Hand-over note: visit to a volunteer prosthetics clinic

The clinic wants a wrist-driven prosthetic left hand with four fingers and a thumb. It is for adults who have lost their digits but keep a working wrist and part of the palm. The wearer bends the wrist to grip, and the hand must open by itself when the wrist goes back.

**Volume:** 50 a year. Each hand is for a different wearer, so all sizes are scaled every time.

**First wearer:**
- The wrist is up to 56 mm wide and 40 mm high.
- The remaining palm is up to 58 x 38 mm at the heel and 62 x 36 mm beyond, and rounds off to its end within 65 mm of the wrist.
- The wrist moves comfortably from 35° back to 40° down.
- Everyday effort at the wrist is 3 N m, and the most is 5 N m.

**What it must do:**
- Hold a 0.2 kg object in the closed hand.
- Hold a card 1 mm thick with at least 6 N at everyday effort.
- Let the fitter correct when each digit closes, with ordinary hand tools.
- Look like a hand, nails included.

**Limits:**
- Mass: 280 g at most, as it is worn all day.
- It may reach 105 mm up the forearm from the wrist joint, and be 85 mm wide across that joint.
- Nothing hard may press on the palm or on the back of the hand and forearm where the effort comes in.
- It is worn indoors and out, up to 40 °C.
- It should survive a fall of 1 m to the floor.

The hand fits on the body, so there is no standard coupling to match.

The designer's answer:

**Nineteen millimetres of cord**

The only power is the wearer's wrist, so I begin with what it can give. I use 65° of the 75° on offer, from 30° back to 35° down. That leaves 5° at each end, to slacken the cords or to tighten a grip.

Each digit gets a cord that crosses above the wrist axis. Its height there sets the lever. The socket's ceiling is at 12.5 mm and the skin of the back at 19 mm, so a 3 mm channel fits between them with about 1.7 mm of wall on each side. Its middle is then 15.7 mm up. With the wrist axis at -1.5 mm, that is 17.2 mm above it. Over the stroke the lever averages about 16.5 mm, so 65° (1.13 rad) draws about 19 mm of cord.

A finger that closes 45°, 80° and 45° turns 170°, or 2.97 rad. At a mean lever of about 6 mm it needs 18 mm, so the two match. A shorter stroke of 45° would be easier on the wearer, but it draws only about 13 mm. The finger levers would have to shrink to 4.4 mm, which lifts the cord bore by more than a millimetre. Only about 1 mm of wall separates that bore from the hinge seat in a finger's middle joint, so the two would break into each other. I keep 65°.

**Joints that open themselves**

Fifty hands in fifty sizes rule out moulds. The rigid pieces are filament prints in PLA, scaled per wearer. For the joints I weigh steel pins with elastic return cords against rubber hinges. Pins need a second bore along the back of every digit, and an elastic to tune in each. A rubber hinge is pivot and return spring in one piece, and it can be cut from sheet at any scale. I choose polyurethane of 95 Shore A, about 45 MPa.

The web thickness sets the order of closing. Stiffness is E·b·t³/12L:
- Knuckle: 45 × 10 × 2.6³ / (12 × 6.6) = 100 N mm/rad.
- Middle joint, with a web of 1.8 mm: 33 N mm/rad.
- Fingertip, with 2.1 mm over a shorter length: 64 N mm/rad.

The middle joint is the softest and closes first. The fingertip is twice as stiff, so the finger wraps round an object instead of rolling up in front of it. Of a finger's joints the middle one strains its web most: 0.9 × 1.40 / 6.6 = 19%. The wrist hinges strain theirs more, 2 × 1.13 / 8 = 28%, so their life is to be tested first.

Most hinge ends are round beads that slide sideways into keyholes, past a small catch. At the knuckles and the thumb's root the palm can only be reached from the front, so there the hinge has a barbed foot that is pushed straight in. Wedges cut from the palm side of each finger's two outer joints meet at full bend and act as stops. At the knuckles a sloping heel on the finger meets the wall of its pocket.

**The thrust at the wrist**

At 5 N m the two wrist hinges take 2 × 150 × 1.13 = 340 N mm at full bend. There the cords, straight across the bent wrist, pass only about 13.7 mm from its axis. The rest of the effort puts 4,660 / 13.7 = 340 N into them, or 68 N each if they share it. That pull drives the gauntlet against the palm.

A rubber web alone, 4 x 5 mm and 8 mm long, would give way by 1.5 mm in compression under its half of 170 N, and by more once it is bent and the thrust runs partly across it. All of that would be lost cord travel. So a round nose on each gauntlet boss, 7 mm in diameter and 2.6 mm wide, turns in a greased cup in the palm. The wearer's palm adds about 60 N a side across the thrust, which makes √(170² + 60²) = 180 N, or 180 / (7 × 2.6) = 9.9 MPa on the nose. The rubber hinge sits just outside the nose, ties the halves together and springs back. This stack ends at 38.5 mm from the middle, so the joint is 77 mm wide.

I could print the gauntlet flat and bend it warm round the forearm. But its two noses must share one axis, and bending would leave that to the fitter's hands. I print it in its final shape, solid, standing on its rear face.

The cords try to lift the gauntlet's rear, and a 25 mm strap 51 mm behind the wrist holds it down with 5,000 / 51 = 98 N. The wearer's palm presses on a domed mesh 48 mm ahead of the wrist with 5,000 / 48 = 104 N, and I take 120 N. Foam 3 mm thick lies on the mesh, the strap, the socket's ceiling and the gauntlet's arch.

**A card between thumb and index**

A pinch between two fingertips would need both digits to meet half closed, each held only by its cord. I let the thumb close onto the side of the index instead. The index then lies on its stops and makes a firm anvil.

The thumb must arrive late, so its cord starts with 6.5 mm of slack. It needs about 10.3 mm more to land. At 3 N m I estimate 65 N in that cord. With 30% lost in the curved channel and a lever of 10 mm, that is 455 N mm. The root hinge takes 63 N mm, and the pad is some 50 mm out: 7 to 8 N on the card.

**Cords, prints and fitting**

The cords are braided polyethylene, 0.7 mm and 670 N. With half of that lost at a knot, a single strand keeps 335 N, about the whole pull of 340 N. That would leave no margin against a dropped cup, so each cord runs double, from the pin round the fingertip's post and back: its two strands keep about 670 N. The whole pull in one cord is to be tested, on the cord and on its anchor. Every lip that it bends over in a digit has a radius of 2 mm. In the fingertip it loops round a solid post. At the other end both strands are tied to a 5 mm square pin, which a 2.5 x 25 mm screw draws back. Five such pins let the fitter set each digit with a screwdriver.

The palm is printed on its wrist face with 10% infill, so that its channels rise open. The digits stand on their near joints, which keeps supports off the skin and nails.

Assembly runs from the fingertips inward: hinge, segment, hinge, segment. The mesh and its foam are screwed on, and the digits' feet are pushed into the palm, wet. Pins, screws and wrist hinges go into the gauntlet, which is then pushed onto the palm, with glue on the hinge feet. Cords, strap and strap lining come last. A torn finger hinge is prised out sideways past its catches, once the cord is slack. A knuckle hinge's barbs don't let go, so a torn one must be cut out.

**Against the note**

- Scaled hands, 50 a year: no piece needs a mould, but scaling isn't in the model yet. It holds one wearer's sizes; before the second hand it must scale them and leave screws, sheet and plays alone.
- Fit: met at the hand, open at the forearm. The gauntlet and the palm each leave 59 mm between their bosses, for 56 mm at the wrist and 58 mm at the palm's heel; with each boss 1 mm further in, they would leave 57 mm and miss the heel by 1 mm. Ahead of the bosses the socket narrows to 58.4 mm. It would fall just under 58 mm there, so I widen it, mostly toward the little finger, where the wall can spare it. Beyond, it is up to 63 mm wide. Between foams it is 40 mm high at the heel and 37 mm beyond, and it ends at 75 mm. Behind the wrist the strap leaves 57.5 x 40 mm; the note gives no forearm size, so the clinic must measure it.
- Wrist motion: met, with 65° of 75° used.
- 0.2 kg: to be tested. At 5 N m and half-way through the wrist's stroke a cord pulls about 60 N, so a fingertip presses with about (60 × 7.5 - 79) / 85 = 4 N, before friction, and at 3 N m with about 2 N.
- Card at 6 N: to be tested; 7 to 8 N estimated. It depends on the thumb's slack. With 1.5 mm too much, the fingers' stops take the effort first, and I expect a third of the grip.
- Opening by itself: to be tested, as friction in the channels works against the hinges.
- Adjustment: met, with 15 mm of pin travel.
- Looks: nails and skin are sculpted in; the wearer must judge.
- Mass: 220 to 240 g estimated, so met if the first print confirms it.
- Reach up the forearm: met, at 92 mm with the screw heads. Width: met, at 77 mm.
- Padding: foam lies at all four places, but 3 mm may be squashed flat. The socket's ceiling presses on the back of the hand to balance both strap and mesh, with about 98 + 104 = 200 N; the foam's squash there must be worked out.
- 40 °C: to be tested under load, and outdoor wear in rain and sun too. PLA softens near 60 °C, but it creeps before that. A hot car would warp the hand; the clinic must say if that can be ruled out, or the plastic must change.
- Fall of 1 m: to be tested. The rubber joints let the digits yield.

Some weak spots stay open, for the clinic to judge. There is no tip pinch. Nothing latches, so the wearer holds a grip by keeping the wrist bent. No equaliser shares the pull between the cords. In a fist the tips of the middle, ring and little finger stay 4 to 12 mm off the mesh, so thin rods slip through. The thumb may brush the index on its way in; that path must be checked through the whole stroke. The gauntlet's arms bend across their print layers, and a snapped arm could cut the wearer. So every gauntlet gets a proof load of 7.5 N m, half as much again as the greatest effort, before anyone wears it; if one fails, its arms must be thicker, at some cost in mass. One pull doesn't show fatigue, so the stress in the arms' 6.25 x 5.5 mm bars beside the slot must be worked out too.

The proof load and that sum still hold up the first hand's release.

design.py (build123d, millimetres) builds the pieces and their assembly, and ends with product, the parts list, where each made piece names the folder of its shop programs. Its other words: bodies: what moves as one, the first standing still; joins: how the copies of a body hold; joints: a tree, each at 0 in the pose drawn; holds_by: the pair that keeps a setting, or hand, or load; stops: copies that meet at the end of a range; couples: gears, screws, belts and cables; springs: their two ends; cables: drawn only; order: each copy with the way it comes from, and how far; show: about six seconds of the product at work; stands: false if it is held, hung or bolted down; flexes: a piece that bends as the hinge; in_place: wound, tied or threaded where it sits; yearly: how many are made in a year; spec: the ratings, loads, sizes and flows of such a product; tools: tool points with their payload. Part 1 of 2:

FILE: design.py
"""Wrist-driven prosthetic left hand: a sculpted palm, five digits on elastomer hinges, and a gauntlet with five cord tensioners."""
import math
from collections import namedtuple
from functools import cache

from build123d import *


# ---------------------------------------------------------------- pose and ranges
WRIST_HEIGHT = 64.1
FOREARM_DIP = 15
WRIST_COCK = 30  # at rest the hand is bent back against the forearm
WRIST_RANGE = 65  # from rest to a fist, bent 35 down; the wrist has no stop of its own: bent on it tightens the grip, bent back it slackens the cords
FINGER_RANGES = (45, 80, 45)
THUMB_RANGES = (30, 55)
KEY_GRIP = (9, THUMB_RANGES[1])  # in a fist the fingers and the thumb's tip lie on their stops; with its root here, the thumb's pad holds a card of 1 mm on the index

# ---------------------------------------------------------------- digits, in the palm's frame: x to the fingers, y to the little finger, z out of the back
# root: the base axis; aim: spread, droop and roll; curls: at rest; widths and heights: at each joint; tongue: its width; cheek: radius of the palm beside it
# bores: how far the cord's bore lies under each axis, furthest where the lever to the fingertip is longest
Digit = namedtuple("Digit", "root aim lengths curls widths heights tongue cheek bores")
DIGITS = {
    "Index": Digit((108, -23, 9), (4, 26, 5), (43.5, 24, 25.5), (10, 22), (20.5, 19, 17), (22, 19, 15.5), 15, 12, (6, 3.5, 3.5)),
    "Middle": Digit((104, 0.5, 10), (3.5, 27, 1), (46.5, 28.5, 27.5), (8, 5), (19.5, 17.5, 17), (21.5, 17.5, 15), 14, 12, (5, 3.5, 3.5)),
    "Ring": Digit((96.5, 23, 9), (2, 19, 0), (45.5, 25, 25), (12, 8), (18.5, 16.5, 16), (20, 16, 14), 13.5, 11, (5, 3.5, 3.5)),
    "Little": Digit((85, 43, 6.5), (1, 17, 0), (38, 21, 22), (5, 2), (16, 14, 13), (17.5, 14.5, 13), 12, 10, (5, 3.5, 3.5)),
    "Thumb": Digit((59.5, -41.5, -40), (3, 42, 141), (36.5, 34), (-9,), (18.5, 17.5), (23.5, 21.5), None, None, (9, 5.5)),
}
FINGERS = ("Index", "Middle", "Ring", "Little")
JOINT_GAP = 1.2  # between the segments, on the back
EDGE_R, SKIN_R = 1.2, 0.8  # outer edges, and those that lie against the wearer
CREASE_R = 1.8  # the near edge of a finger's middle segment
# A segment half way between its joints: width and height as shares of their mean, and how far it hangs toward the pad.
BASE_WAIST, MIDDLE_WAIST, THUMB_WAIST = (0.98, 1.05, 1.2), (0.98, 1.02, 0.3), (0.96, 0.96, 0.5)
OCTAGON = [(-0.56, -1.02), (0.56, -1.02), (1.02, -0.56), (1.02, 0.56), (0.56, 1.02), (-0.56, 1.02), (-1.02, 0.56), (-1.02, -0.56)]  # poles of a digit's section
TIP_RINGS = [(0.2, 1, 1, 0), (0.5, 1.02, 0.96, 0), (0.8, 0.96, 0.82, 0.03), (0.99, 0.5, 0.42, 0.08), (1, 0.1, 0.08, 0.08)]  # along, wide, high, raised: shares of the tip
THUMB_RINGS = [(0.2, 1, 1, 0), (0.5, 1.02, 0.88, -0.03), (0.8, 0.96, 0.78, 0.06), (0.99, 0.5, 0.42, 0.2), (1, 0.1, 0.08, 0.2)]  # its end turns up
NAIL_FROM, NAIL_TO, NAIL_WIDE, NAIL_CORNER = 0.47, 0.91, 0.62, 0.25  # shares of the tip
FOLD_FROM, FOLD_W = 0.12, 1  # the fold round a nail: where the hollow behind it begins, as a share, and its width beside it
FOLD_DEPTHS = (-1, -0.5, 1.5, 0.5, 0.5, 0.5)  # under the skin, ring by ring
FINGER_SINK, THUMB_SINKS = 0.4, (-1.5, 0.5)  # axis under the middle: a share of what a finger is higher than the slimmest; mm in the thumb
WEDGE_PLAY = 0.3  # degrees on each stop face, for the steps of the layers
THUMB_LANDS = (5.5, 4.5)  # the thumb's stop faces lie in the roots of its notches, and reach so far under each axis
THUMB_WEDGE, THUMB_ROOT_WEDGE, THUMB_ROOT_NOTCH = 52, 28, 18  # beyond them each face falls back, in the thumb and in the palm; the palm's notch is so deep

# knuckles: a tongue in a pocket
KNUCKLE_LEAN = 12  # the pocket leans back from square to the finger
KNUCKLE_GAP = 5
POCKET_R, POCKET_PLAY = 5, 0.5
CHEEK_OFFSET, CHEEK_PLAY = 2, 0.7  # the cheek's centre lies behind and under the axis
TONGUE_R, TONGUE_BLEND, TONGUE_RUN = 2.5, 5, 3  # the tongue's edge; the hollow by which it widens into the finger, and how far that runs past the cheek
TONGUE_BEVEL, TONGUE_BEVEL_FROM = 35, 4  # its back slopes forward, from so far over the axis
HEEL_PLAY, HEEL_FROM = 0.1, 2  # the tongue's heel meets the pocket's wall at full bend; from so far under the axis, the pocket's corners are square for it

# width: the sheet; reach: axis to bead; lift: bead above web; free: the web bends this far to each side; feet: the ends that have a barbed foot in place of a bead
Hinge = namedtuple("Hinge", "bead web width reach lift free feet")
KNUCKLE_HINGE = Hinge(5.4, 2.6, 10, 7.5, 1.2, 3.3, (-1,))  # 100 N mm/rad: a finger's weight bends it by 4 degrees
FINGER_HINGE = Hinge(4.6, 1.8, 10, 5.5, 1.2, 3.3, ())  # 33 N mm/rad
FINGERTIP_HINGE = Hinge(4.6, 2.1, 10, 4.9, 1.2, 2.7, ())  # 64 N mm/rad: a fingertip closes last, after knuckle and middle joint
THUMB_ROOT_HINGE = Hinge(7, 4, 10, 6, 0, 3, (-1,))  # 400 N mm/rad
THUMB_HINGE = Hinge(5.4, 2, 10, 5.5, 0, 3, ())  # 50 N mm/rad: the thumb's tip closes first, and the thumb then presses as one lever
WRIST_HINGE = Hinge(None, 4, 5, None, None, 4, (-1, 1))  # 150 N mm/rad: it ties the bosses together and springs back; the pivot beside it bears the cords' pull
HINGE_ROOT_R = 0.6  # between web and bead
HINGE_GRIP, SLIT_PLAY, SLIT_FLARE = 0.1, 0.3, 22  # a bead is snug in its seat, a web loose in its slit, and the slit opens toward the joint
HINGE_PLAY, GLUE_LINE = 0.2, 0.1  # room at each side of a hinge, and of one that is glued
BARB, BARB_LAND, BARB_RAMP = 0.35, 0.5, 0.7  # a catch in each open keyhole, behind which the bead snaps
BARB_ARC = 120  # it runs so far round the seat's back from its floor, where the wall is thick
EASE_L = 4  # across from the catch the mouth is eased, so far in: the bead steps aside there, and spares the thin lip over it
# A foot is pushed straight into its slot, wet, with 60 N (a wrist hinge's with 30), under half of what its web bears: the ramps close a hole under each pair of barbs by 1, and their square backs then hold it
FOOT_T, FOOT_NOSE, FOOT_BARB, FOOT_PLAY = 4, 2.8, 0.6, 0.1
FOOT_NECK, FOOT_PITCH, FOOT_RAMP, FOOT_L = 2.2, 3.5, 3, 10.2  # from the web's end: to the first barb, on to the second, a ramp, the whole
FOOT_HOLE, FOOT_HOLE_AT = 2.8, 3

# cords
CORD_D, CHANNEL_D = 0.7, 3
CORD_RIDE = math.sqrt((CHANNEL_D - CORD_D) ** 2 - CORD_D ** 2) / 2  # a cord's two taut strands lie side by side, this far off the middle of their bore
LIP_R, LIP_PAST = 2, 10  # every lip that a cord runs over is round: a segment's bore turns out through its face, and so many degrees on
BELL_ANGLE = 45  # a channel of the palm ends in a bell of that radius
BELL_L = LIP_R * math.sin(math.radians(BELL_ANGLE))
# A tip's bore forks into two holes, which pass round a post and meet in a groove at the pad's end. The cord runs round the post, and back through the bore
KNOT_AT, KNOT_UNDER = 0.45, 0.25  # the fork, as shares of the tip
LOOP_D, POST_D, POST_NOSE = 2, 4, 1  # the bore runs on until the post between the holes is as thick as its nose
FINGER_LOOP, THUMB_LOOP = (0.9, 0.22), (0.85, 0.2)  # the groove, likewise
THUMB_SLACK = 6.5  # the thumb has less far to go: with this much sagging over the wrist, it lands when the index has closed under it
EXIT_Z = 15.7  # where the channels leave the wrist face
EXIT_Y = {"Thumb": -16, "Index": -8, "Middle": 0, "Ring": 8, "Little": 16}
CHANNEL_RUN, CHANNEL_RISE = 12, 0.4  # a channel runs almost level under the hinge's foot
CHANNELS = {  # between the wrist face and each digit
    "Index": [(35, -13, 16.4), (64, -19, 14.5)],
    "Middle": [(35, 0, 16.6), (62, 0, 15.3)],
    "Ring": [(36, 12.5, 16.3), (65, 19, 13)],
    "Little": [(28, 24, 15), (47, 35, 12.3)],
    "Thumb": [(16, -20, 15), (31, -30, 7), (42, -36, -10)],
}

# ---------------------------------------------------------------- palm
# Poles of the skin, ring by ring from the wrist to the knuckles. Each runs along the underside to the thumb, over the back, and down the little finger's side.
PALM_RINGS = [
    [(1, 20, -12), (1, 2, -12), (1, -18, -11), (1, -27, -11), (1, -31, -12), (1, -33, -7), (1, -32, 2), (1, -32, 10), (1, -25, 19), (1, -8, 19), (1, 10, 19), (1, 25, 19), (1, 33, 9), (1, 33, -9)],
    [(7, 20, -12), (9, 0, -12), (7, -20, -10), (7, -29, -12), (8, -32, -15), (7, -35, -8), (8, -34, 1), (7, -33, 11), (8, -25, 19), (7, -8, 19), (10, 8, 20), (8, 26, 19), (7, 33, 8), (7, 32, -10)],
    [(17, 23, -13), (18, -8, -10), (17, -30, -6), (16, -29, -19), (18, -34, -23), (19, -42, -13), (20, -38, 1), (22, -35, 10), (21, -26, 19), (19, -11, 20), (20, 13, 19), (19, 29, 18), (20, 38, 7), (17, 36, -9)],
    [(30, 25, -13), (30, -12, -10), (29, -34, -4), (30, -29, -32), (32, -41, -36), (38, -50, -24), (38, -40, -5), (38, -37, 8), (38, -26, 21), (36, -8, 21), (34, 14, 20), (32, 34, 17), (32, 44, 7), (30, 41, -10)],
    [(43, 28, -13), (43, -12, -10), (42, -34, -4), (46, -30, -51), (52, -54, -54), (57, -57, -36), (53, -38, -12), (52, -37, 9), (53, -26, 22), (52, -7, 22), (48, 18, 20), (46, 39, 17), (45, 50, 7), (44, 46, -10)],
    [(57, 30, -13), (57, -10, -10), (53, -32, -5), (60, -30, -41), (74, -47, -54), (69, -53, -37), (64, -38, -15), (68, -36, 9), (70, -26, 23), (70, -6, 23), (65, 18, 21), (60, 43, 17), (55, 53, 6), (57, 50, -9)],
    [(71, 34, -11), (71, 2, -11), (66, -24, -8), (58, -31, -12), (59, -39, -17), (63, -44, -15), (74, -38, -5), (86, -35, 10), (85, -25, 23), (83, -6, 23), (79, 19, 21), (72, 45, 17), (69, 56, 6), (69, 52, -7)],
    [(83, 36, -8), (89, 12, -8), (88, -12, -8), (87, -26, -8), (86, -35, -7), (91, -39, -5), (95, -37, 2), (100, -34, 12), (105, -26, 22), (98, -6, 23), (95, 19, 21), (87, 46, 17), (82, 57, 7), (82, 53, -4)],
    [(99, 35, -6), (104, 14, -6), (109, -7, -6), (111, -19, -6), (114, -30, -6), (117, -35, -6), (118, -35, 4), (119, -34, 14), (117, -24, 18), (113, -4, 19), (106, 20, 18), (97, 43, 14), (93, 55, 8), (93, 51, -3)],
    [(104, 32, 2), (108, 16, 2), (113, -4, 2), (116, -16, 1), (118, -24, 0), (120, -32, -1), (120, -32, 5), (120, -32, 10), (118, -24, 10), (114, -8, 10), (108, 16, 10), (102, 40, 9), (100, 48, 6), (101, 44, 2)],
]
WRIST_FACE = PALM_RINGS[0][0][0]
# Each hand is scaled to its wearer: this one takes a wrist of up to 56 by 40, and a palm of up to 58 by 38 at its heel and 62 by 36 beyond, which ends within 65 of the wrist.
# The socket, between the palm's ceiling and the mesh: x, from y, to y, ceiling, floor
SOCKET_ROWS = [(-2, -29.8, 29.8, 12.5, -35), (8, -29.8, 29.8, 12.5, -35), (17, -29.8, 31.5, 12.5, -35), (24, -25, 31.5, 13, -34), (42, -25.5, 38, 13.5, -32),
               (62, -25, 39, 13, -29), (75, -18, 26, 5, -18), (75, -2, 10, -1, -13)]
SOCKET_SIDE = [(0.35, -1), (0.82, -0.82), (1, -0.4), (1, 0), (1, 0.52), (0.84, 0.96), (0.4, 1)]  # poles of half its section, as shares from the rim
RIM_Z = -7  # the flat rim under the socket
RIM_EDGE = [(0, -30), (18, -30), (24, -32.5), (46, -32.5), (52, -30), (108, -30)]  # it ends at the ball of the thumb, and leaves room for the screws there
DIMPLES, DIMPLE_R = [(20, -5, 11.5), (20, 5, 11.5), (54, -8.5, 11.3), (54, 8.5, 11.3)], 2  # marks for a glove's binding posts

# wrist
WRIST_INNER, BOSS_OUTER, BOSS_D, BOSS_R = 29.5, 38.5, 17, 2.5
BOSS_LIP = 1.4  # beside a hinge the boss's outer wall ends this far inside its rim, where it is still a bead thick
PALM_BOSS, PALM_HEEL = (9.5, -2), -2.5  # under the heel the wrist face leans forward, behind the boss
BOSS_BLEND = [(13.5, 0.5, 30, 22), (11.5, -0.5, 35, 17.5), (10, -1.5, 38, 12)]  # the palm's bosses run out into its skin: x, z, y, diameter
PIVOT_Z, PIVOT_SLANT = -1.5, 20  # the web of the wrist hinges lies under the line of the bosses
# Inside of each hinge a round nose on the gauntlet's boss turns in a greased cup in the palm's: up to 180 N each at 5 N m, 10 MPa
NOSE_D, NOSE_W, NOSE_BLEND, NOSE_PLAY = 7, 2.6, 1.5, 0.2
WRIST_HINGE_Y = WRIST_INNER + NOSE_W + NOSE_PLAY + GLUE_LINE + WRIST_HINGE.width / 2

# ---------------------------------------------------------------- gauntlet, in its own frame: x along the forearm
ARM_BOSS_X = -9.5
ARM_INNER, ARM_OUTER = 30, 35.5  # behind the bosses it is wider inside, as the forearm is
ARM_Z, ARM_H, ARM_END = 1.5, 16, -10.5
ARM_CROWN, ARM_CROWN_R, ARM_BLEND = 11, 6, 6  # an arm's back rolls over into the shoulder
REAR_X, BRIDGE_X, HEEL_X = -89, -62, -66
REAR_KNEE, REAR_R, HEEL_R, BRIDGE_R = 19, 2, 3, 19
ARCH_TOP, ARCH_R = 17.5, 13
SHOULDER_W, SHOULDER_TOP = 66, 21.5
SLOT_FROM, SLOT_TO, SLOT_H = -66, -28, 3.5
BLOCK_W, BLOCK_TOP, BLOCK_R, BLOCK_BLEND = 35, 31, 2.5, 3.5
PIN, PIN_L, PIN_PITCH, PIN_Z, PIN_PLAY = 5, 30, 6.5, 24, 0.25
PIN_EYE_D, PIN_EYE_SINK, PIN_EYE_AT, PIN_R = 1.6, 2.2, 3, 0.3  # the eye is countersunk at both ends, for the cord
PIN_OUT = {"Thumb": 12.5, "Index": 18.5, "Middle": 11, "Ring": 18.5, "Little": 16.5}  # as each tensioner is set
BLOCK_REAR_WALL = 3  # the screw heads bear on it
SCREW_D, SCREW_L, SCREW_HOLE = 2.5, 25, 2.9  # it cuts its own thread in the pin
PIN_PILOT, PIN_PILOT_L = 2, 24

# ---------------------------------------------------------------- what holds the wearer
STRAP_W, STRAP_T, STRAP_X, STRAP_SAG, STRAP_PLAY = 25, 1.2, -51, 22, 0.05
STRAP_ENDS_APART = 6  # each end laps back by 38 and holds 65 N; 5 N m at the wrist put 25 N on it
# Foam lies wherever the wearer presses: on the mesh, on the strap, and over the back of the hand and forearm. x: from, to; its width across.
LINING_T = 3
ARCH_LINING, SOCKET_LINING, MESH_LINING, STRAP_LINING_W = (-84, -66, 46), (1.5, 51.5, 36), (26, 64, 42), 46
MESH_T, MESH_Y = 2, 4
MESH_LOAD = (48, -31)  # x and z of the place where the wearer's palm presses
MESH_OUTLINE = [(26, -32.2), (46, -32.2), (52, -29.7), (70, -29.7), (83, -20), (83, 18), (70, 45), (56, 47.5), (42, 44.5), (26, 38)]
MESH_R, MESH_EYE, MESH_PITCH, MESH_ROWS, MESH_COLUMNS = 3, 4, 8, 9, 4  # columns to each side
MESH_SCREWS = [(31, -30), (43, -30), (67, -27), (79.7, -13), (79.7, 15), (62, 41.5), (48, 42.5), (34, 38.7)]
TAPPER_D, TAPPER_L, TAPPER_PILOT, TAPPER_HOLE = 2.2, 9.5, 1.7, 2.5
SCREW_SHAPE = (1.9, 0.83, 0.8)  # head across, head high, point: shares of the diameter

THROUGH = 30  # half the length of a cut that passes right through a digit

HAND = Pos(0, 0, WRIST_HEIGHT) * Rot(0, FOREARM_DIP - WRIST_COCK, 0)
ARM_IN_HAND = Rot(0, WRIST_COCK, 0)
ARM = HAND * ARM_IN_HAND
WRIST = Pos(0, 0, PIVOT_Z) * Rot(0, PIVOT_SLANT, 0)  # the wrist axis in the palm's frame
WRIST_IN_ARM = ARM_IN_HAND.inverse() * WRIST


# ---------------------------------------------------------------- sculpting
def at(place, x=0, y=0, z=0):
    return (place * Pos(x, y, z)).position


def side_of(place):
    """The plane in which a joint or segment is seen from the side."""
    return Plane(place * Location(Plane.XZ))


def ring(poles):
    """A smooth closed curve inside its poles."""
    return Wire([Edge.make_bspline(poles, range(len(poles) + 1), 3, periodic=True)])


def sculpt(rings, per_span=4):
    """A smooth solid inside rings of poles; the first and last are flat, and are its ends."""
    spans = len(rings) - 3
    rails = [Edge.make_bspline(rail, [0] * 3 + list(range(spans + 1)) + [spans] * 3, 3).geom_adaptor() for rail in zip(*rings)]
    return Solid.make_loft([ring([rail.Value(k / per_span).Coord() for rail in rails]) for k in range(spans * per_span + 1)])


def oval(place, width, height):
    return [at(place, 0, y * width / 2, z * height / 2) for y, z in OCTAGON]


# ---------------------------------------------------------------- the frames of a digit
def segment_place(name, k):
    """Segment k in the palm's frame: its origin in the middle of the digit at its root, x along it."""
    digit = DIGITS[name]
    if k:
        return segment_place(name, k - 1) * Pos(digit.lengths[k - 1], 0, 0) * Rot(0, digit.curls[k - 1], 0)
    spread, droop, roll = digit.aim
    return Pos(digit.root) * Rot(0, 0, spread) * Rot(0, droop, 0) * Rot(roll, 0, 0)


def sink(name, k):
    """How far the axis of joint k lies under the middle of the digit."""
    return THUMB_SINKS[k] if name == "Thumb" else FINGER_SINK * (DIGITS[name].heights[k] - min(DIGITS["Little"].heights)) * bool(k)


def near_joint(name, k):
    """The joint at the root of segment k, in that segment's frame. It halves the curl."""
    return Rot(0, -DIGITS[name].curls[k - 1] / 2 if k else -KNUCKLE_LEAN * (name in FINGERS), 0) * Pos(0, 0, -sink(name, k))


def far_joint(name, k):
    return Pos(DIGITS[name].lengths[k], 0, 0) * Rot(0, DIGITS[name].curls[k] / 2, 0) * Pos(0, 0, -sink(name, k + 1))


def joint_place(name, k):
    return segment_place(name, k) * near_joint(name, k)


def hinge_of(name, k):
    return ((THUMB_ROOT_HINGE, THUMB_HINGE) if name == "Thumb" else (KNUCKLE_HINGE, FINGER_HINGE, FINGERTIP_HINGE))[k]


def range_of(name, k):
    return (THUMB_RANGES if name == "Thumb" else FINGER_RANGES)[k]


def stop_of(name, k):
    """The slope of a notch's stop faces, which close at the end of the joint's range."""
    return range_of(name, k) / 2 + WEDGE_PLAY


def notch_half(name, k, depth, beyond=THUMB_WEDGE):
    """Half the width of a notch, so far under its axis."""
    land = min(depth, THUMB_LANDS[k]) if name == "Thumb" else depth
    return land * math.tan(math.radians(stop_of(name, k))) + (depth - land) * math.tan(math.radians(beyond))


def lip(name, k, way):
    """Where the cord's bore turns out through a segment's face, ahead of joint k (way 1) or behind it: the centre of the turn in the joint's frame, its x toward the face."""
    depth = DIGITS[name].bores[k] + LIP_R + CHANNEL_D / 2
    if hinge_of(name, k) is KNUCKLE_HINGE:
        angle, half = FINGER_RANGES[0], depth * math.tan(math.radians(FINGER_RANGES[0])) - heel_foot()
    else:
        angle, half = stop_of(name, k), notch_half(name, k, depth)
    return Pos(way * half, 0, -depth) * Rot(0, 0, 90 + 90 * way), angle


def heel_foot():
    """How far behind the knuckle's axis the plane of the tongue's heel passes."""
    return (KNUCKLE_GAP / 2 - HEEL_PLAY) / math.cos(math.radians(FINGER_RANGES[0]))


def turn_out(joint, name, k, way):
    """The corner of a bore's middle line at that lip, and a point outside the face."""
    centre, angle = lip(name, k, way)
    radius, turn = LIP_R + CHANNEL_D / 2, angle + LIP_PAST
    corner = joint * centre * Pos(radius * math.tan(math.radians(turn / 2)), 0, radius)
    return [at(corner), at(corner * Rot(0, turn, 0), radius + 1)]


def knot(name):
    """Where the bore forks in a tip."""
    return Vector(KNOT_AT * DIGITS[name].lengths[-1], 0, -KNOT_UNDER * DIGITS[name].heights[-1])


def loop(name):
    """The loop's way in a tip: from the fork to the post's flank, round the post, and back."""
    along, under = THUMB_LOOP if name == "Thumb" else FINGER_LOOP
    fork, groove, radius = knot(name), Vector(along * DIGITS[name].lengths[-1], 0, -under * DIGITS[name].heights[-1]), (POST_D + LOOP_D) / 2
    ahead, reach = (groove - fork).normalized(), (groove - fork).length - radius
    spread = math.asin(radius / reach)
    left, right = (fork + (ahead * math.cos(spread) + Vector(0, side * math.sin(spread), 0)) * reach * math.cos(spread) for side in (-1, 1))
    return Edge.make_line(fork, left), Edge.make_three_point_arc(left, groove, right), Edge.make_line(right, fork)


def cord_ends(name, k):
    """Where the taut cord lies on the lips of segment k, in its frame. In a tip it runs to the fork."""
    over = LIP_R + CHANNEL_D / 2 - CORD_RIDE
    start = at(near_joint(name, k) * lip(name, k, 1)[0], z=over)
    return start, at(far_joint(name, k) * lip(name, k + 1, -1)[0], z=over) if k < len(DIGITS[name].curls) else knot(name)


def palm_mouth(name):
    """Where a channel opens toward its digit, in the palm's frame. At a knuckle the tongue's bore meets it at full bend."""
    if name == "Thumb":
        depth = DIGITS[name].bores[0]
        return joint_place(name, 0) * Pos(-notch_half(name, 0, depth + CHANNEL_D / 2, THUMB_ROOT_WEDGE), 0, -depth)
    centre, angle = lip(name, 0, 1)
    return joint_place(name, 0) * Pos(-KNUCKLE_GAP / 2, 0, at(Rot(0, angle, 0) * centre * Rot(0, angle, 0), z=LIP_R + CHANNEL_D / 2).Z)


def wrist_mouth(name):
    return Pos(WRIST_FACE, EXIT_Y[name], EXIT_Z) * Rot(0, 0, 180)


def channel(name):
    """The cord's way through the palm, from the bell at the wrist to that at the digit."""
    start, end = wrist_mouth(name), palm_mouth(name)
    points = [at(start, -BELL_L), *CHANNELS[name], at(end, -CHANNEL_RUN, 0, CHANNEL_RISE), at(end, -BELL_L)]
    return Edge.make_spline(points, tangents=[(1, 0, 0), Plane(end).x_dir])


# ---------------------------------------------------------------- cutters that the joints share
def dog_bone(hinge, ways=(-1, 1)):
    """A hinge's section, or that of one of its halves."""
    with BuildSketch() as sketch:
        for way in ways:
            with Locations((way * hinge.reach, hinge.lift)):
                Circle(hinge.bead / 2)
            with Locations((way * hinge.reach / 2, 0)):
                Rectangle(hinge.reach, hinge.web)
        fillet([v for v in vertices() if 0 < round(abs(v.X), 3) < hinge.reach], HINGE_ROOT_R)
    return sketch.sketch


def foot(hinge, way, play=0):
    """The outline of a hinge's foot ahead of the joint (way 1) or behind it, or with play that of its slot."""
    side = [(0, FOOT_T / 2)]
    for barb in (FOOT_NECK - play, FOOT_NECK + FOOT_PITCH - play):
        side += [(barb, FOOT_T / 2), (barb, FOOT_T / 2 + FOOT_BARB), (barb + FOOT_RAMP, FOOT_T / 2)]
    side = [(way * (hinge.free + x), z + play) for x, z in side + [(FOOT_L, FOOT_NOSE / 2)]]
    return (side + [(x, -z) for x, z in reversed(side)])[::-way]


def flare(hinge, way, play, both=True):
    """The mouth of a slit, which lets the web bend in an arc: on the palm side, or on both."""
    lip, wide = (hinge.web + play) / 2, (hinge.web + play) / 2 + 2 * hinge.free * math.tan(math.radians(SLIT_FLARE))
    return [(way * hinge.free, lip * both), (way * hinge.free, -lip), (-way * hinge.free, -wide), (-way * hinge.free, wide * both)]


def keyhole(place, hinge, way, opens):
    """The slot for one bead: ahead of the joint (way 1) or behind it, open to +y (opens 1) or to -y."""
    half, seat = hinge.width / 2 + HINGE_PLAY, hinge._replace(bead=hinge.bead - HINGE_GRIP, web=hinge.web + SLIT_PLAY)
    radius, land = seat.bead / 2, half + BARB_LAND
    barb = [(radius - BARB, half), (radius - BARB, land), (radius + BARB, land + 2 * BARB_RAMP), (radius + BARB, half)]
    ease = [(0, half - 2 * EASE_L), (radius - 2 * BARB, half - 2 * EASE_L), (radius, half), (radius, THROUGH / 2), (0, THROUGH / 2)]
    floor = Pos(way * hinge.reach, 0, hinge.lift) * Rot(0, 90, 0)
    eased = floor * Rot(0, -way * BARB_ARC / 2, 0) * Pos(-BARB, 0, 0)
    with BuildPart() as slot:
        with BuildSketch(Plane.XZ.offset(opens * half)):
            add(dog_bone(seat, [way]))
        extrude(amount=-opens * THROUGH)
        with BuildSketch(Plane(floor)):
            make_face(Wire.make_polygon([(r, opens * y) for r, y in barb]).edges())
        revolve(axis=Axis(floor.position, (0, -way, 0)), revolution_arc=BARB_ARC, mode=Mode.SUBTRACT)
        with BuildSketch(Plane(eased)):
            make_face(Wire.make_polygon([(r, opens * y) for r, y in ease]).edges())
        revolve(axis=Axis(eased.position, (0, 1, 0)))
        with Locations((way * hinge.reach / 2, opens * (THROUGH / 2 - half), 0)):
            Box(hinge.reach, THROUGH, seat.web)
        add(across(Pos(), flare(hinge, way, SLIT_PLAY, both=False), half))
    return place * slot.part


def foot_slot(place, hinge, way=-1, play=HINGE_PLAY):
    """The blind slot for a foot. Its mouth is flared, as a lead-in and for the web to bend."""
    half = hinge.width / 2 + play
    with BuildPart() as slot:
        add(across(Pos(), foot(hinge, way, FOOT_PLAY), half))
        add(across(Pos(), flare(hinge._replace(web=FOOT_T), way, 2 * FOOT_PLAY), half))
    return place * slot.part


def tube(path, d=CHANNEL_D):
    """A cord's bore or channel."""
    return Solid.sweep(Face(Wire.make_circle(d / 2, Plane(path @ 0, z_dir=path % 0))), path)


def bore(points):
    """A bore through a segment, straight between its turns."""
    with BuildLine() as line:
        FilletPolyline(*points, radius=LIP_R + CHANNEL_D / 2)
    return tube(line.wire())


def bell(place):
    """The rounded mouth of a channel that opens along x."""
    with BuildPart() as mouth:
        with BuildSketch(Plane.XZ):
            with BuildLine():
                turn = JernArc((-BELL_L, CHANNEL_D / 2), (1, 0), LIP_R, BELL_ANGLE + LIP_PAST)
                Polyline(turn @ 1, (CHANNEL_D, (turn @ 1).Y), (CHANNEL_D, 0), (-BELL_L, 0), turn @ 0)
            make_face()
        revolve(axis=Axis.X)
    return place * mouth.part


def across(place, outline, half=THROUGH):
    """A side outline, drawn right across a joint."""
    start = side_of(place * Pos(0, half, 0))
    return Solid.extrude(start * Face(Wire.make_polygon(outline)), start.z_dir * 2 * half)


def notch(place, name, k):
    """The wedge on the palm side that lets a joint close."""
    side = [(notch_half(name, k, depth), -depth) for depth in ((THUMB_LANDS[k], THROUGH) if name == "Thumb" else (THROUGH,))]
    return across(place, [(0, 0), *((-x, z) for x, z in side), *reversed(side)])


# ---------------------------------------------------------------- digits
def end_faces(part):
    return part.faces().filter_by(GeomType.PLANE).sort_by(Axis.X)


def make_segment(name, k):
    """A base or middle segment, with a joint at each end."""
    digit, near, far = DIGITS[name], near_joint(name, k), far_joint(name, k)
    knuckle = hinge_of(name, k) is KNUCKLE_HINGE
    widths, heights = digit.widths[k:k + 2], digit.heights[k:k + 2]
    wide, high, belly = THUMB_WAIST if name == "Thumb" else BASE_WAIST if knuckle else MIDDLE_WAIST
    sections = [oval(near * Pos((KNUCKLE_GAP if knuckle else JOINT_GAP) / 2, 0, sink(name, k)), widths[0], heights[0]),
                oval(Pos(digit.lengths[k] / 2, 0, -belly), wide * sum(widths) / 2, high * sum(heights) / 2),
                oval(far * Pos(-JOINT_GAP / 2, 0, sink(name, k + 1)), widths[1], heights[1])]
    with BuildPart() as segment:
        loft([Face(ring(poles)) for poles in sections])
        fillet(end_faces(segment)[-1].edges(), EDGE_R)
        if knuckle:
            split(bisect_by=Plane(near * Pos(KNUCKLE_GAP / 2, 0, TONGUE_BEVEL_FROM) * Rot(0, 90 + TONGUE_BEVEL, 0)))
            fillet({edge for face in end_faces(segment)[:2] for edge in face.edges()}, TONGUE_R)
            slope = math.tan(math.radians(FINGER_RANGES[0]))
            add(across(near, [(-heel_foot(), 0), (THROUGH * slope - heel_foot(), -THROUGH), (-heel_foot(), -THROUGH)]), mode=Mode.SUBTRACT)
            add(near * shoulders(digit), mode=Mode.SUBTRACT)
        else:
            fillet(end_faces(segment)[0].edges(), CREASE_R if k else EDGE_R)
            add(notch(near, name, k), mode=Mode.SUBTRACT)
        add(notch(far, name, k + 1), mode=Mode.SUBTRACT)
        add([keyhole(near, hinge_of(name, k), 1, opens=1 if knuckle else -1), keyhole(far, hinge_of(name, k + 1), -1, opens=1)], mode=Mode.SUBTRACT)
        add(bore(turn_out(near, name, k, 1)[::-1] + turn_out(far, name, k + 1, -1)), mode=Mode.SUBTRACT)
    return segment.part


def shoulders(digit):
    """What is cut from both sides of a tongue, round the palm's cheeks."""
    with BuildPart() as room:
        with BuildSketch(Plane.XY.offset(-CHEEK_OFFSET)):
            with Locations((0, digit.tongue / 2)):
                Rectangle(digit.cheek + CHEEK_PLAY + TONGUE_RUN, THROUGH, align=Align.MIN)
            fillet(vertices().group_by(Axis.Y)[0].sort_by(Axis.X)[-1], TONGUE_BLEND)
            mirror(about=Plane.XZ)
        revolve(axis=Axis((0, 0, -CHEEK_OFFSET), (0, 1, 0)))
    return room.part


def make_tip(name):
    digit = DIGITS[name]
    k = len(digit.curls)
    near, length, width, height = near_joint(name, k), digit.lengths[k], digit.widths[k], digit.heights[k]
    rings = [oval(near * Pos(JOINT_GAP / 2, 0, sink(name, k)), width, height),
             *(oval(Pos(along * length, 0, raised * height), wide * width, high * height) for along, wide, high, raised in (THUMB_RINGS if name == "Thumb" else TIP_RINGS))]
    with BuildPart() as fold:
        with BuildSketch(Plane.XY.offset(height / 8)):
            with Locations((NAIL_TO * length + FOLD_W, 0)):
                RectangleRounded((NAIL_TO - FOLD_FROM) * length + FOLD_W, NAIL_WIDE * width + 2 * FOLD_W, NAIL_CORNER * width + FOLD_W, align=(Align.MAX, Align.CENTER))
            with Locations((NAIL_TO * length, 0)):
                RectangleRounded((NAIL_TO - NAIL_FROM) * length, NAIL_WIDE * width, NAIL_CORNER * width, align=(Align.MAX, Align.CENTER), mode=Mode.SUBTRACT)
        extrude(amount=height)
        add(sculpt([[pole - Vector(0, 0, depth) for pole in poles] for poles, depth in zip(rings, FOLD_DEPTHS)]), mode=Mode.SUBTRACT)
    corner, outside = turn_out(near, name, k, 1)
    left, right = (loop(name)[1] @ end for end in (0, 1))
    nose = knot(name) + ((left + right) / 2 - knot(name)) * (LOOP_D + POST_NOSE) / (left - right).length
    with BuildPart() as tip:
        add(sculpt(rings))
        fillet(end_faces(tip)[0].edges(), EDGE_R)
        add(fold.part, mode=Mode.SUBTRACT)
        add(notch(near, name, k), mode=Mode.SUBTRACT)
        add(keyhole(near, hinge_of(name, k), 1, opens=-1), mode=Mode.SUBTRACT)
        add(bore([outside, corner, nose]), mode=Mode.SUBTRACT)
        add([tube(leg, LOOP_D) for leg in loop(name)], mode=Mode.SUBTRACT)
    return tip.part


# ---------------------------------------------------------------- hinges
def hinge_outline(hinge):
    """A hinge as it lies in the sheet."""
    with BuildSketch() as sketch:
        if hinge.bead:
            add(dog_bone(hinge, [way for way in (-1, 1) if way not in hinge.feet]))
        for way in hinge.feet:
            with Locations((way * hinge.free / 2, 0)):
                Rectangle(hinge.free, hinge.web)
            Polygon(*foot(hinge, way), align=None)
            if hinge.web < FOOT_T:
                fillet([v for v in vertices() if math.isclose(v.X, way * hinge.free) and abs(v.Y) < FOOT_T / 2], HINGE_ROOT_R)
    return sketch.sketch


def foot_holes(hinge):
    """Where the holes in a hinge's feet lie along it."""
    return [way * (hinge.free + FOOT_HOLE_AT + k * FOOT_PITCH) for way in hinge.feet for k in range(2)]


def make_hinge(hinge):
    with BuildPart() as part:
        with BuildSketch(Plane.XZ):
            add(hinge_outline(hinge))
            for x in foot_holes(hinge):
                with Locations((x, 0)):
                    Circle(FOOT_HOLE / 2, mode=Mode.SUBTRACT)
        extrude(amount=hinge.width / 2, both=True)
    return part.part


def wrist_slots(place, way, x, z):
    """The slots for the wrist hinges' feet, in both bosses of the palm (way 1) or of the gauntlet."""
    with BuildPart() as slots:
        add(across(place * Pos(0, BOSS_OUTER, 0), flare(WRIST_HINGE, way, 2 * FOOT_PLAY), BOSS_R))
        with Locations((x, BOSS_OUTER, z)):
            Cylinder(BOSS_D / 2 - BOSS_LIP, BOSS_D, rotation=(90, 0, 0), mode=Mode.SUBTRACT)
        add(foot_slot(place * Pos(0, WRIST_HINGE_Y, 0), WRIST_HINGE, way, GLUE_LINE))
        mirror(about=Plane.XZ)
    return slots.part


def wrist_noses():
    """The gauntlet's halves of the pivots, each on a neck from its boss."""
    pivot = at(WRIST_IN_ARM)
    with BuildPart() as noses:
        with BuildSketch(Plane.XZ.offset(WRIST_INNER)):
            with Locations((ARM_BOSS_X, 0)):
                Circle(BOSS_D / 2)
            with Locations((pivot.X, pivot.Z)):
                Circle(NOSE_D / 2)
            fillet(vertices().sort_by(Axis.X)[:2], NOSE_BLEND)
        extrude(amount=NOSE_W)
        mirror(about=Plane.XZ)
    return noses.part


def wrist_cups():
    """The room for both noses in the palm."""
    return WRIST * Cylinder(NOSE_D / 2 + NOSE_PLAY, 2 * (WRIST_INNER + NOSE_W + NOSE_PLAY), rotation=(90, 0, 0), mode=Mode.PRIVATE)


def wrist_bosses(x, z):
    with BuildPart() as bosses:
        with BuildSketch(Plane.XZ.offset(WRIST_INNER)):
            with Locations((x, z)):
                Circle(BOSS_D / 2)
        extrude(amount=BOSS_OUTER - WRIST_INNER)
        fillet(bosses.edges().filter_by(GeomType.CIRCLE).sort_by(Axis.Y)[0], BOSS_R)
        mirror(about=Plane.XZ)
    return bosses.part


# ---------------------------------------------------------------- palm
@cache
def socket(inset=0):
    """The room for the wearer's hand, above and below the rim."""
    rings, poles = [], SOCKET_SIDE + [(-y, z) for y, z in reversed(SOCKET_SIDE)]
    for x, y0, y1, top, floor in SOCKET_ROWS:
        middle, half, up, down = (y0 + y1) / 2, (y1 - y0) / 2 - inset, top - RIM_Z - inset, RIM_Z - floor - inset
        rings.append([(x - inset, middle + y * half, RIM_Z + z * (up if z > 0 else down)) for y, z in poles[-2:] + poles[:-2]])
    return sculpt(rings)


def knuckle_room(name):
    """The pocket for a finger's tongue, and the room that its shoulders sweep round the cheeks."""
    digit, place = DIGITS[name], joint_place(name, 0)
    outward = {FINGERS[0]: -1, FINGERS[-1]: 1}.get(name, 0) * THROUGH / 2
    with BuildPart() as room:
        with BuildSketch(Plane(place)):
            with Locations((-KNUCKLE_GAP / 2 + POCKET_PLAY, outward / 2)):
                RectangleRounded(THROUGH, digit.widths[0] + 2 * POCKET_PLAY + abs(outward), POCKET_R / 2, align=(Align.MIN, Align.CENTER))
        extrude(amount=THROUGH, both=True)
        with BuildSketch(side_of(place)):
            with Locations(Vector(-CHEEK_OFFSET, -CHEEK_OFFSET) / math.sqrt(2)):
                Circle(digit.cheek)
            with Locations((digit.cheek / 2, 0)):
                Rectangle(THROUGH, 2 * THROUGH, align=(Align.MAX, Align.MIN))
        extrude(amount=2 * THROUGH, both=True, mode=Mode.SUBTRACT)
        with BuildSketch(Plane(place)):
            with Locations((-KNUCKLE_GAP / 2, 0)):
                RectangleRounded(THROUGH, digit.tongue + 2 * POCKET_PLAY, POCKET_R, align=(Align.MIN, Align.CENTER))
        extrude(amount=THROUGH, both=True)
        with BuildSketch(Plane(place).offset(-HEEL_FROM)):
            with Locations((-KNUCKLE_GAP / 2, 0)):
                Rectangle(THROUGH, digit.tongue + 2 * POCKET_PLAY, align=(Align.MIN, Align.CENTER))
        extrude(amount=-THROUGH)
    return room.part


def thumb_room():
    """The stop faces and the wedge at the thumb's root."""
    face, slope = -JOINT_GAP / 2, math.tan(math.radians(stop_of("Thumb", 0)))
    wedge = [(-notch_half("Thumb", 0, depth, THUMB_ROOT_WEDGE), -depth) for depth in (THUMB_LANDS[0], THUMB_ROOT_NOTCH)]
    return across(joint_place("Thumb", 0), [(face, THROUGH), (face, face / slope), *wedge, (THROUGH, -THUMB_ROOT_NOTCH), (THROUGH, THROUGH)], THUMB_ROOT_NOTCH)


def boss_blends():
    with BuildPart() as blends:
        for x, z, y, d in BOSS_BLEND:
            with BuildSketch(Plane.XZ.offset(y)):
                with Locations((x, z)):
                    Circle(d / 2)
        loft()
        mirror(about=Plane.XZ)
    return blends.part


def make_palm():
    with BuildPart() as palm:
        add(sculpt(PALM_RINGS))
        fillet(end_faces(palm)[0].edges(), SKIN_R)
        add(boss_blends())
        add(socket(), mode=Mode.SUBTRACT)
        with BuildSketch(Plane.XY.offset(RIM_Z)):
            Polygon(*RIM_EDGE, (RIM_EDGE[-1][0], 2 * THROUGH), (0, 2 * THROUGH), align=None)
        extrude(amount=-2 * THROUGH, mode=Mode.SUBTRACT)
        add(across(Pos(WRIST_FACE, 0, PALM_HEEL), [(0, 0), (0, -BOSS_D), (PALM_BOSS[0], -BOSS_D)], 2 * THROUGH), mode=Mode.SUBTRACT)
        fillet(palm.faces().sort_by(Axis.X)[0].edges().sort_by_distance((WRIST_FACE, 0, 0))[0], SKIN_R)
        add(wrist_bosses(*PALM_BOSS))
        add([wrist_cups(), wrist_slots(WRIST, 1, *PALM_BOSS), thumb_room(), *map(knuckle_room, FINGERS)], mode=Mode.SUBTRACT)
        add([foot_slot(joint_place(name, 0), hinge_of(name, 0)) for name in DIGITS], mode=Mode.SUBTRACT)
        add([tube(channel(name)) + [bell(wrist_mouth(name)), bell(palm_mouth(name))] for name in DIGITS], mode=Mode.SUBTRACT)
        with Locations(*DIMPLES):
            Sphere(DIMPLE_R, rotation=(0, 90, 0), mode=Mode.SUBTRACT)
        with Locations(*[(x, y, RIM_Z) for x, y in MESH_SCREWS]):
            Cylinder(TAPPER_PILOT / 2, TAPPER_L - MESH_T + 1, align=(Align.CENTER, Align.CENTER, Align.MIN), mode=Mode.SUBTRACT)
    return palm.part


# ---------------------------------------------------------------- gauntlet and tensioners
def tier(width, top, radius):
    """A rectangle with round upper corners, seen from behind."""
    with BuildSketch() as sketch:
        with Locations((0, top)):
            Rectangle(width, top + ARM_H, align=(Align.CENTER, Align.MAX))
        fillet(vertices().group_by(Axis.Y)[-1], radius)
    return sketch.sketch


def arch(inset=0):
    """The room for the forearm."""
    return tier(2 * (ARM_INNER - inset), ARCH_TOP - inset, ARCH_R - inset)


def pin_y(name):
    return (list(PIN_OUT).index(name) - 2) * PIN_PITCH


def make_gauntlet():
    """Two arms and a bridge over the forearm, with the tensioner block on it."""
    low, high = ARM_Z - ARM_H / 2, ARM_Z + ARM_H / 2
    with BuildPart() as gauntlet:
        with BuildSketch(Plane.YZ.offset(REAR_X - 1)):
            add(tier(2 * ARM_OUTER, ARM_CROWN, ARM_CROWN_R))
            add(tier(SHOULDER_W, SHOULDER_TOP, (SHOULDER_W - BLOCK_W) / 2))
            add(tier(BLOCK_W, BLOCK_TOP, BLOCK_R))
            fillet([v for v in vertices() if math.isclose(abs(v.X), BLOCK_W / 2) and v.Y < PIN_Z], BLOCK_BLEND)
            fillet([v for v in vertices() if ARM_CROWN - ARM_CROWN_R < v.Y < ARM_CROWN and abs(v.X) < ARM_OUTER], ARM_BLEND)
        extrude(amount=1 - REAR_X)
        with BuildSketch(Plane.XZ):
            with BuildLine():
                FilletPolyline((ARM_END, low), (HEEL_X, low), (REAR_X, REAR_KNEE), (REAR_X, 2 * BLOCK_TOP), (BRIDGE_X, 2 * BLOCK_TOP), (BRIDGE_X, high), (ARM_END, high),
                               radius=(HEEL_R, REAR_R, EDGE_R, EDGE_R, BRIDGE_R))
                ThreePointArc((ARM_END, high), (ARM_END + ARM_H / 2, ARM_Z), (ARM_END, low))
            make_face()
        extrude(amount=BOSS_OUTER, both=True, mode=Mode.INTERSECT)
        fillet(gauntlet.edges().filter_by(Axis.Y).group_by(Axis.Z)[-1], EDGE_R)
        extrude(Plane.YZ * arch(), amount=REAR_X, mode=Mode.SUBTRACT)
        fillet([e for e in gauntlet.edges().filter_by(Axis.Y) if math.isclose(e.center().Z, ARCH_TOP)], SKIN_R)
        with BuildSketch(Plane.XZ):
            with Locations(((SLOT_FROM + SLOT_TO) / 2, ARM_Z)):
                SlotOverall(SLOT_TO - SLOT_FROM, SLOT_H)
        extrude(amount=BOSS_OUTER, both=True, mode=Mode.SUBTRACT)
        fillet([e for e in gauntlet.edges(Select.LAST) if math.isclose((e @ 0).Y, (e @ 1).Y)], SKIN_R)
        add(wrist_bosses(ARM_BOSS_X, 0))
        add(wrist_noses())
        add(wrist_slots(WRIST_IN_ARM, -1, ARM_BOSS_X, 0), mode=Mode.SUBTRACT)
        with BuildSketch(Plane.YZ.offset(REAR_X + BLOCK_REAR_WALL)):
            with Locations(*[(pin_y(name), PIN_Z) for name in PIN_OUT]):
                Rectangle(PIN + 2 * PIN_PLAY, PIN + 2 * PIN_PLAY)
        extrude(amount=PIN_L, mode=Mode.SUBTRACT)
        with BuildSketch(Plane.YZ.offset(REAR_X)):
            with Locations(*[(pin_y(name), PIN_Z) for name in PIN_OUT]):
                Circle(SCREW_HOLE / 2)
        extrude(amount=BLOCK_REAR_WALL, mode=Mode.SUBTRACT)
    return gauntlet.part


def make_tensioner_pin():
    """Its eye end lies at the origin, the end that takes the screw toward -x."""
    with BuildPart() as pin:
        Box(PIN_L, PIN, PIN, align=(Align.MAX, Align.CENTER, Align.CENTER))
        fillet(pin.edges(), PIN_R)
        with Locations((-PIN_EYE_AT, 0, 0)):
            Cylinder(PIN_EYE_D / 2, PIN, mode=Mode.SUBTRACT)
        chamfer([e for e in pin.edges().filter_by(GeomType.CIRCLE) if math.isclose(e.radius, PIN_EYE_D / 2)], (PIN_EYE_SINK - PIN_EYE_D) / 2)
        with BuildSketch(Plane.YZ.offset(-PIN_L)):
            Circle(PIN_PILOT / 2)
        extrude(amount=PIN_PILOT_L, mode=Mode.SUBTRACT)
    return pin.part


def make_tapping_screw(d, length):
    """A pan head screw with a cross recess."""
    head_d, head_h, point = (share * d for share in SCREW_SHAPE)
    with BuildPart() as screw:
        with BuildSketch(Plane.XZ):
            Polygon((0, head_h), (0, -length), (d / 10, -length), (d / 2, point - length), (d / 2, 0), (head_d / 2, 0), (head_d / 2, head_h), align=None)
            fillet(vertices().group_by(Axis.Y)[-1].sort_by(Axis.X)[-1], head_h / 2)
        revolve(axis=Axis.Z)
        with BuildSketch(Plane.XY.offset(head_h)):
            Rectangle(d, d / 4)
            Rectangle(d / 4, d)
        extrude(amount=-head_h / 2, mode=Mode.SUBTRACT)
    return screw.part


def pin_place(name):
    return ARM * Pos(BRIDGE_X + PIN_OUT[name], pin_y(name), PIN_Z)


# ---------------------------------------------------------------- strap, linings and mesh
def strap_bow(grown=0):
    """The strap's inside under the forearm, or a line that much further out."""
    with BuildSketch() as bow:
        with Locations((0, ARM_Z - ARM_H / 2)):
            Ellipse(ARM_INNER - STRAP_PLAY - STRAP_T + grown, STRAP_SAG + grown)
            Rectangle(3 * ARM_OUTER, THROUGH, align=(Align.CENTER, Align.MIN), mode=Mode.SUBTRACT)
    return bow.sketch


def make_strap():
    """It passes under the forearm, out through each slot and back onto itself."""
    low, bar_h = ARM_Z - ARM_H / 2, (ARM_H - SLOT_H) / 2
    bar = (ARM_OUTER - ARM_INNER + 2 * STRAP_PLAY, bar_h + 2 * STRAP_PLAY)
    with BuildPart() as strap:
        with BuildSketch(Plane.YZ.offset(STRAP_X)):
            add(strap_bow(2 * STRAP_T))
            Rectangle(STRAP_ENDS_APART, 3 * THROUGH, mode=Mode.SUBTRACT)
            add(strap_bow(STRAP_T))
            add(strap_bow(), mode=Mode.SUBTRACT)
            with Locations(*[(side * (ARM_OUTER + ARM_INNER) / 2, low + bar_h / 2) for side in (-1, 1)]):
                RectangleRounded(bar[0] + 2 * STRAP_T, bar[1] + 2 * STRAP_T, STRAP_T)
                Rectangle(*bar, mode=Mode.SUBTRACT)
        extrude(amount=STRAP_W / 2, both=True)
    return strap.part


def make_strap_lining():
    with BuildPart() as lining:
        with BuildSketch(Plane.YZ.offset(STRAP_X)):
            add(strap_bow())
            add(strap_bow(-LINING_T), mode=Mode.SUBTRACT)
            Rectangle(STRAP_LINING_W, 3 * THROUGH, mode=Mode.INTERSECT)
        extrude(amount=STRAP_W / 2, both=True)
    return lining.part


def make_arch_lining():
    start, end, width = ARCH_LINING
    with BuildPart() as lining:
        with BuildSketch(Plane.YZ.offset(start)):
            add(arch())
            add(arch(LINING_T), mode=Mode.SUBTRACT)
            Rectangle(width, 2 * BLOCK_TOP, mode=Mode.INTERSECT)
        extrude(amount=end - start)
    return lining.part


def make_socket_lining(strip, way):
    """A strip across the socket's ceiling (way 1) or across the mesh."""
    start, end, width = strip
    with BuildPart() as lining:
        with BuildSketch(Plane.XY.offset(RIM_Z)):
            with Locations((start, MESH_Y * (way < 0))):
                Rectangle(end - start, width, align=(Align.MIN, Align.CENTER))
        extrude(amount=way * 2 * THROUGH)
        add(socket(), mode=Mode.INTERSECT)
        add(socket(LINING_T), mode=Mode.SUBTRACT)
    return lining.part

def make_mesh():
    """It closes the socket under the wearer's palm: a deep dome on a flat rim."""
    # printed with its dome; the fitter warms it off the wearer to correct the fit
    eyes = [(MESH_OUTLINE[0][0] + (i + 1) * MESH_PITCH / 2 + MESH_EYE / 2, MESH_Y + j * MESH_PITCH / 2)
            for i in range(MESH_ROWS) for j in range(-MESH_COLUMNS, MESH_COLUMNS + 1) if (i + j) % 2]
    with BuildPart() as mesh:
        with BuildSketch(Plane.XY.offset(RIM_Z)) as plan:
            Polygon(*MESH_OUTLINE, align=None)
            fillet(vertices(), MESH_R)
        extrude(amount=-2 * THROUGH)
        add(socket(-MESH_T), mode=Mode.INTERSECT)
        extrude(plan.sketch, amount=-MESH_T)
        add(socket(), mode=Mode.SUBTRACT)
        fillet(mesh.faces().sort_by(Axis.X)[0].edges().filter_by(GeomType.BSPLINE).sort_by_distance((MESH_OUTLINE[0][0], MESH_Y, RIM_Z))[0], SKIN_R)
        with BuildSketch(Plane.XY.offset(RIM_Z)):
            with Locations(*eyes):
                RegularPolygon(MESH_EYE / 2, 4)
            with Locations(*MESH_SCREWS):
                Circle(TAPPER_HOLE / 2)
        extrude(amount=-2 * THROUGH, mode=Mode.SUBTRACT)
    return mesh.part


if __name__ == "__main__":
    knuckle_hinge, finger_hinge, fingertip_hinge = make_hinge(KNUCKLE_HINGE), make_hinge(FINGER_HINGE), make_hinge(FINGERTIP_HINGE)
    wrist_hinge, pin = make_hinge(WRIST_HINGE), make_tensioner_pin()
    screw, tapper = make_tapping_screw(SCREW_D, SCREW_L), make_tapping_screw(TAPPER_D, TAPPER_L)
    assembly = Compound(children=[
        ARM * make_gauntlet(),  # Gauntlet-1
        HAND * make_palm(),  # Palm-1
        HAND * segment_place("Index", 0) * make_segment("Index", 0),  # Index finger base-1
        HAND * segment_place("Index", 1) * make_segment("Index", 1),  # Index finger middle-1
        HAND * segment_place("Index", 2) * make_tip("Index"),  # Index finger tip-1
        HAND * segment_place("Middle", 0) * make_segment("Middle", 0),  # Middle finger base-1
        HAND * segment_place("Middle", 1) * make_segment("Middle", 1),  # Middle finger middle-1
        HAND * segment_place("Middle", 2) * make_tip("Middle"),  # Middle finger tip-1
        HAND * segment_place("Ring", 0) * make_segment("Ring", 0),  # Ring finger base-1
        HAND * segment_place("Ring", 1) * make_segment("Ring", 1),  # Ring finger middle-1
        HAND * segment_place("Ring", 2) * make_tip("Ring"),  # Ring finger tip-1
        HAND * segment_place("Little", 0) * make_segment("Little", 0),  # Little finger base-1
        HAND * segment_place("Little", 1) * make_segment("Little", 1),  # Little finger middle-1
        HAND * segment_place("Little", 2) * make_tip("Little"),  # Little finger tip-1
        HAND * segment_place("Thumb", 0) * make_segment("Thumb", 0),  # Thumb base-1
        HAND * segment_place("Thumb", 1) * make_tip("Thumb"),  # Thumb tip-1
        *[HAND * joint_place(name, 0) * knuckle_hinge for name in FINGERS],  # Knuckle hinge
        *[HAND * joint_place(name, 1) * finger_hinge for name in FINGERS],  # Finger hinge
        *[HAND * joint_place(name, 2) * fingertip_hinge for name in FINGERS],  # Fingertip hinge
        HAND * joint_place("Thumb", 0) * make_hinge(THUMB_ROOT_HINGE),  # Thumb root hinge-1
        HAND * joint_place("Thumb", 1) * make_hinge(THUMB_HINGE),  # Thumb hinge-1
        *[HAND * WRIST * Pos(0, side * WRIST_HINGE_Y, 0) * wrist_hinge for side in (1, -1)],  # Wrist hinge
        *[pin_place(name) * pin for name in PIN_OUT],  # Tensioner pin
        *[ARM * Pos(REAR_X, pin_y(name), PIN_Z) * Rot(0, -90, 0) * screw for name in PIN_OUT],  # Tensioner screw
        ARM * make_strap(),  # Forearm strap-1
        ARM * make_arch_lining(),  # Gauntlet lining-1
        ARM * make_strap_lining(),  # Strap lining-1
        HAND * make_socket_lining(SOCKET_LINING, 1),  # Socket lining-1
        HAND * make_socket_lining(MESH_LINING, -1),  # Mesh lining-1
        HAND * make_mesh(),  # Palm mesh-1
        *[HAND * Pos(x, y, RIM_Z - MESH_T) * Rot(180, 0, 0) * tapper for x, y in MESH_SCREWS],  # Mesh screw
    ])


# ---------------------------------------------------------------- the product
LINKS = {name: ["base", "middle", "tip"] for name in FINGERS} | {"Thumb": ["base", "tip"]}
JOINTS = [(name, k) for name in DIGITS for k in range(len(LINKS[name]))]


def piece(name, k):
    return f"{name} {'finger ' * (name in FINGERS)}{LINKS[name][k]}"


def body(name, k):
    return f"{name.lower()} {LINKS[name][k]}" if k >= 0 else "palm"


def segment_copy(name, k):
    return piece(name, k) + "-1" if k >= 0 else "Palm-1"


def hinge_copy(name, k):
    if name == "Thumb":
        return "Thumb hinge-1" if k else "Thumb root hinge-1"
    return f"{ELASTIC[k]}-{FINGERS.index(name) + 1}"


def numbered(name, count):
    return [f"{name}-{n + 1}" for n in range(count)]


def spot(place, x=0, y=0, z=0):
    return [round(v, 3) for v in at(place, x, y, z)]


def way(place, x=0, y=0, z=0):
    return [round(v, 5) for v in (at(place, x, y, z) - at(place)).normalized()]


def station(on, place, point, heading, side=0):
    """A point on a cord, or on the strand that lies to one side of its line."""
    return [on, spot(place * Pos(0, side * CORD_D / 2, 0), *point), way(place, *heading)]


def cord_over_wrist(name, side):
    """Tied through the pin's eye with the knot under its nose, so that the pull hardly bends the pin, and from there to the palm."""
    pin, clear = pin_place(name), PIN / 2 + CORD_D
    tied, entry = at(pin, CORD_D, 0, -clear), at(HAND * wrist_mouth(name), z=CORD_RIDE)
    eye = [((CORD_D, 0, -clear), (0, 0, 1)), ((CORD_D, 0, clear - PIN_R), (0, 0, 1)), ((-PIN_EYE_AT / 2, 0, clear + PIN_R), (-1, 0, 0)),
           ((-PIN_EYE_AT, 0, clear - PIN_R), (0, 0, -1)), ((-PIN_EYE_AT, 0, PIN_R - clear), (0, 0, -1)), ((-PIN_EYE_AT / 2, 0, -clear - PIN_R), (1, 0, 0))]
    through = [station("gauntlet", pin, *row, side) for row in eye] + [station("gauntlet", Pos(), tied, entry - tied, side)]
    sag = math.sqrt(3 / 8 * THUMB_SLACK * (entry - tied).length) * (name == "Thumb")
    if sag:
        through.append(station("gauntlet", Pos(0, 0, -sag), (tied + entry) / 2, entry - tied, side))
    return through + [station("palm", Pos(), entry, entry - tied + Vector(0, 0, 2 * sag), side)]


def strand(name, side):
    """Half of a cord: over the wrist, through the palm and the segments, to the fork in the tip."""
    path, last = channel(name), len(DIGITS[name].curls)
    through = cord_over_wrist(name, side) + [station("palm", HAND, path @ share, path % share, side) for share in CORD_STATIONS]
    through.append(station("palm", HAND * palm_mouth(name), (0, 0, -CORD_RIDE), (1, 0, 0), side))
    for k in range(last + 1):
        start, end = cord_ends(name, k)
        on, place, along = body(name, k), HAND * segment_place(name, k), (end - start).normalized()
        through += [station(on, place, point, along, side) for point in (start, end - along * LOOP_D * (k == last))]
    return through


def cord(name):
    """From the pin to the tip, round the post there, and back beside itself to the pin."""
    last = len(DIGITS[name].curls)
    on, place = body(name, last), HAND * segment_place(name, last)
    turn = [station(on, place, leg @ share, leg % share) for leg, shares in zip(loop(name), LOOP_STATIONS) for share in shares]
    back = [[part, point, [-v for v in heading]] for part, point, heading in reversed(strand(name, 1))]
    return {"d": CORD_D, "finish": "white plastic", "through": strand(name, -1) + turn + back}


def digit_steps(name):
    """From the tip inward, each hinge and each segment slides on from the side."""
    last = len(LINKS[name]) - 1
    steps = [{"put": [segment_copy(name, last)]}]
    for k in range(last, -1, -1):
        side = way(HAND * joint_place(name, k), y=1 if hinge_of(name, k) is KNUCKLE_HINGE else -1)
        steps += [{"put": [copy], "from": side, "travel": THROUGH} for copy in [hinge_copy(name, k)] + [segment_copy(name, k - 1)] * bool(k)]
    return [{"group": name.lower(), "steps": steps}, {"put": ["@" + name.lower()], "from": way(HAND * joint_place(name, 0), x=1), "travel": THROUGH}]


CORD_STATIONS = (0.06, 0.15, 0.3, 0.45, 0.6, 0.72, 0.84)  # shares of a channel
LOOP_STATIONS = ((0.5,), (0, 0.25, 0.5, 0.75, 1), (0.5,))  # and of a loop's three legs
WHITE = "#f3efe8 plastic"
RIGID = ["Gauntlet", "Palm", *(piece(name, k) for name, k in JOINTS), "Tensioner pin", "Palm mesh"]
ELASTIC = ["Knuckle hinge", "Finger hinge", "Fingertip hinge", "Thumb root hinge", "Thumb hinge", "Wrist hinge"]
PINS, SCREWS, WRIST_HINGES = numbered("Tensioner pin", len(PIN_OUT)), numbered("Tensioner screw", len(PIN_OUT)), numbered("Wrist hinge", 2)
TAPPERS = numbered("Mesh screw", len(MESH_SCREWS))
LININGS = {"Gauntlet lining": (ARCH_LINING[1] - ARCH_LINING[0], 0.3), "Strap lining": (STRAP_W, 0.4),  # the strip's width, grams
           "Socket lining": (SOCKET_LINING[1] - SOCKET_LINING[0], 0.6), "Mesh lining": (MESH_LINING[1] - MESH_LINING[0], 0.5)}

product = {
    "name": "Wrist-driven prosthetic hand",
    "yearly": 50,
    "pieces": {
        **{name: {"folder": name.lower().replace(" ", "_"), "material": "PLA", "finish": WHITE} for name in RIGID},
        **{name: {"folder": name.lower().replace(" ", "_"), "material": "rubber", "finish": "#e6d8bf plastic"} for name in ELASTIC},
        "Tensioner screw": {"bought": f"TAPPING {SCREW_D}x{SCREW_L}", "finish": "stainless steel"},
        "Mesh screw": {"bought": f"TAPPING {TAPPER_D}x{TAPPER_L}", "finish": "stainless steel"},
        "Forearm strap": {"bought": f"hook-and-loop strap {STRAP_W} x 230", "material": "fabric", "finish": "white fabric", "grams": 4},
        **{name: {"bought": f"self-adhesive foam strip {wide:g} x {LINING_T}", "material": "foam", "finish": "white foam", "grams": grams} for name, (wide, grams) in LININGS.items()},
    },
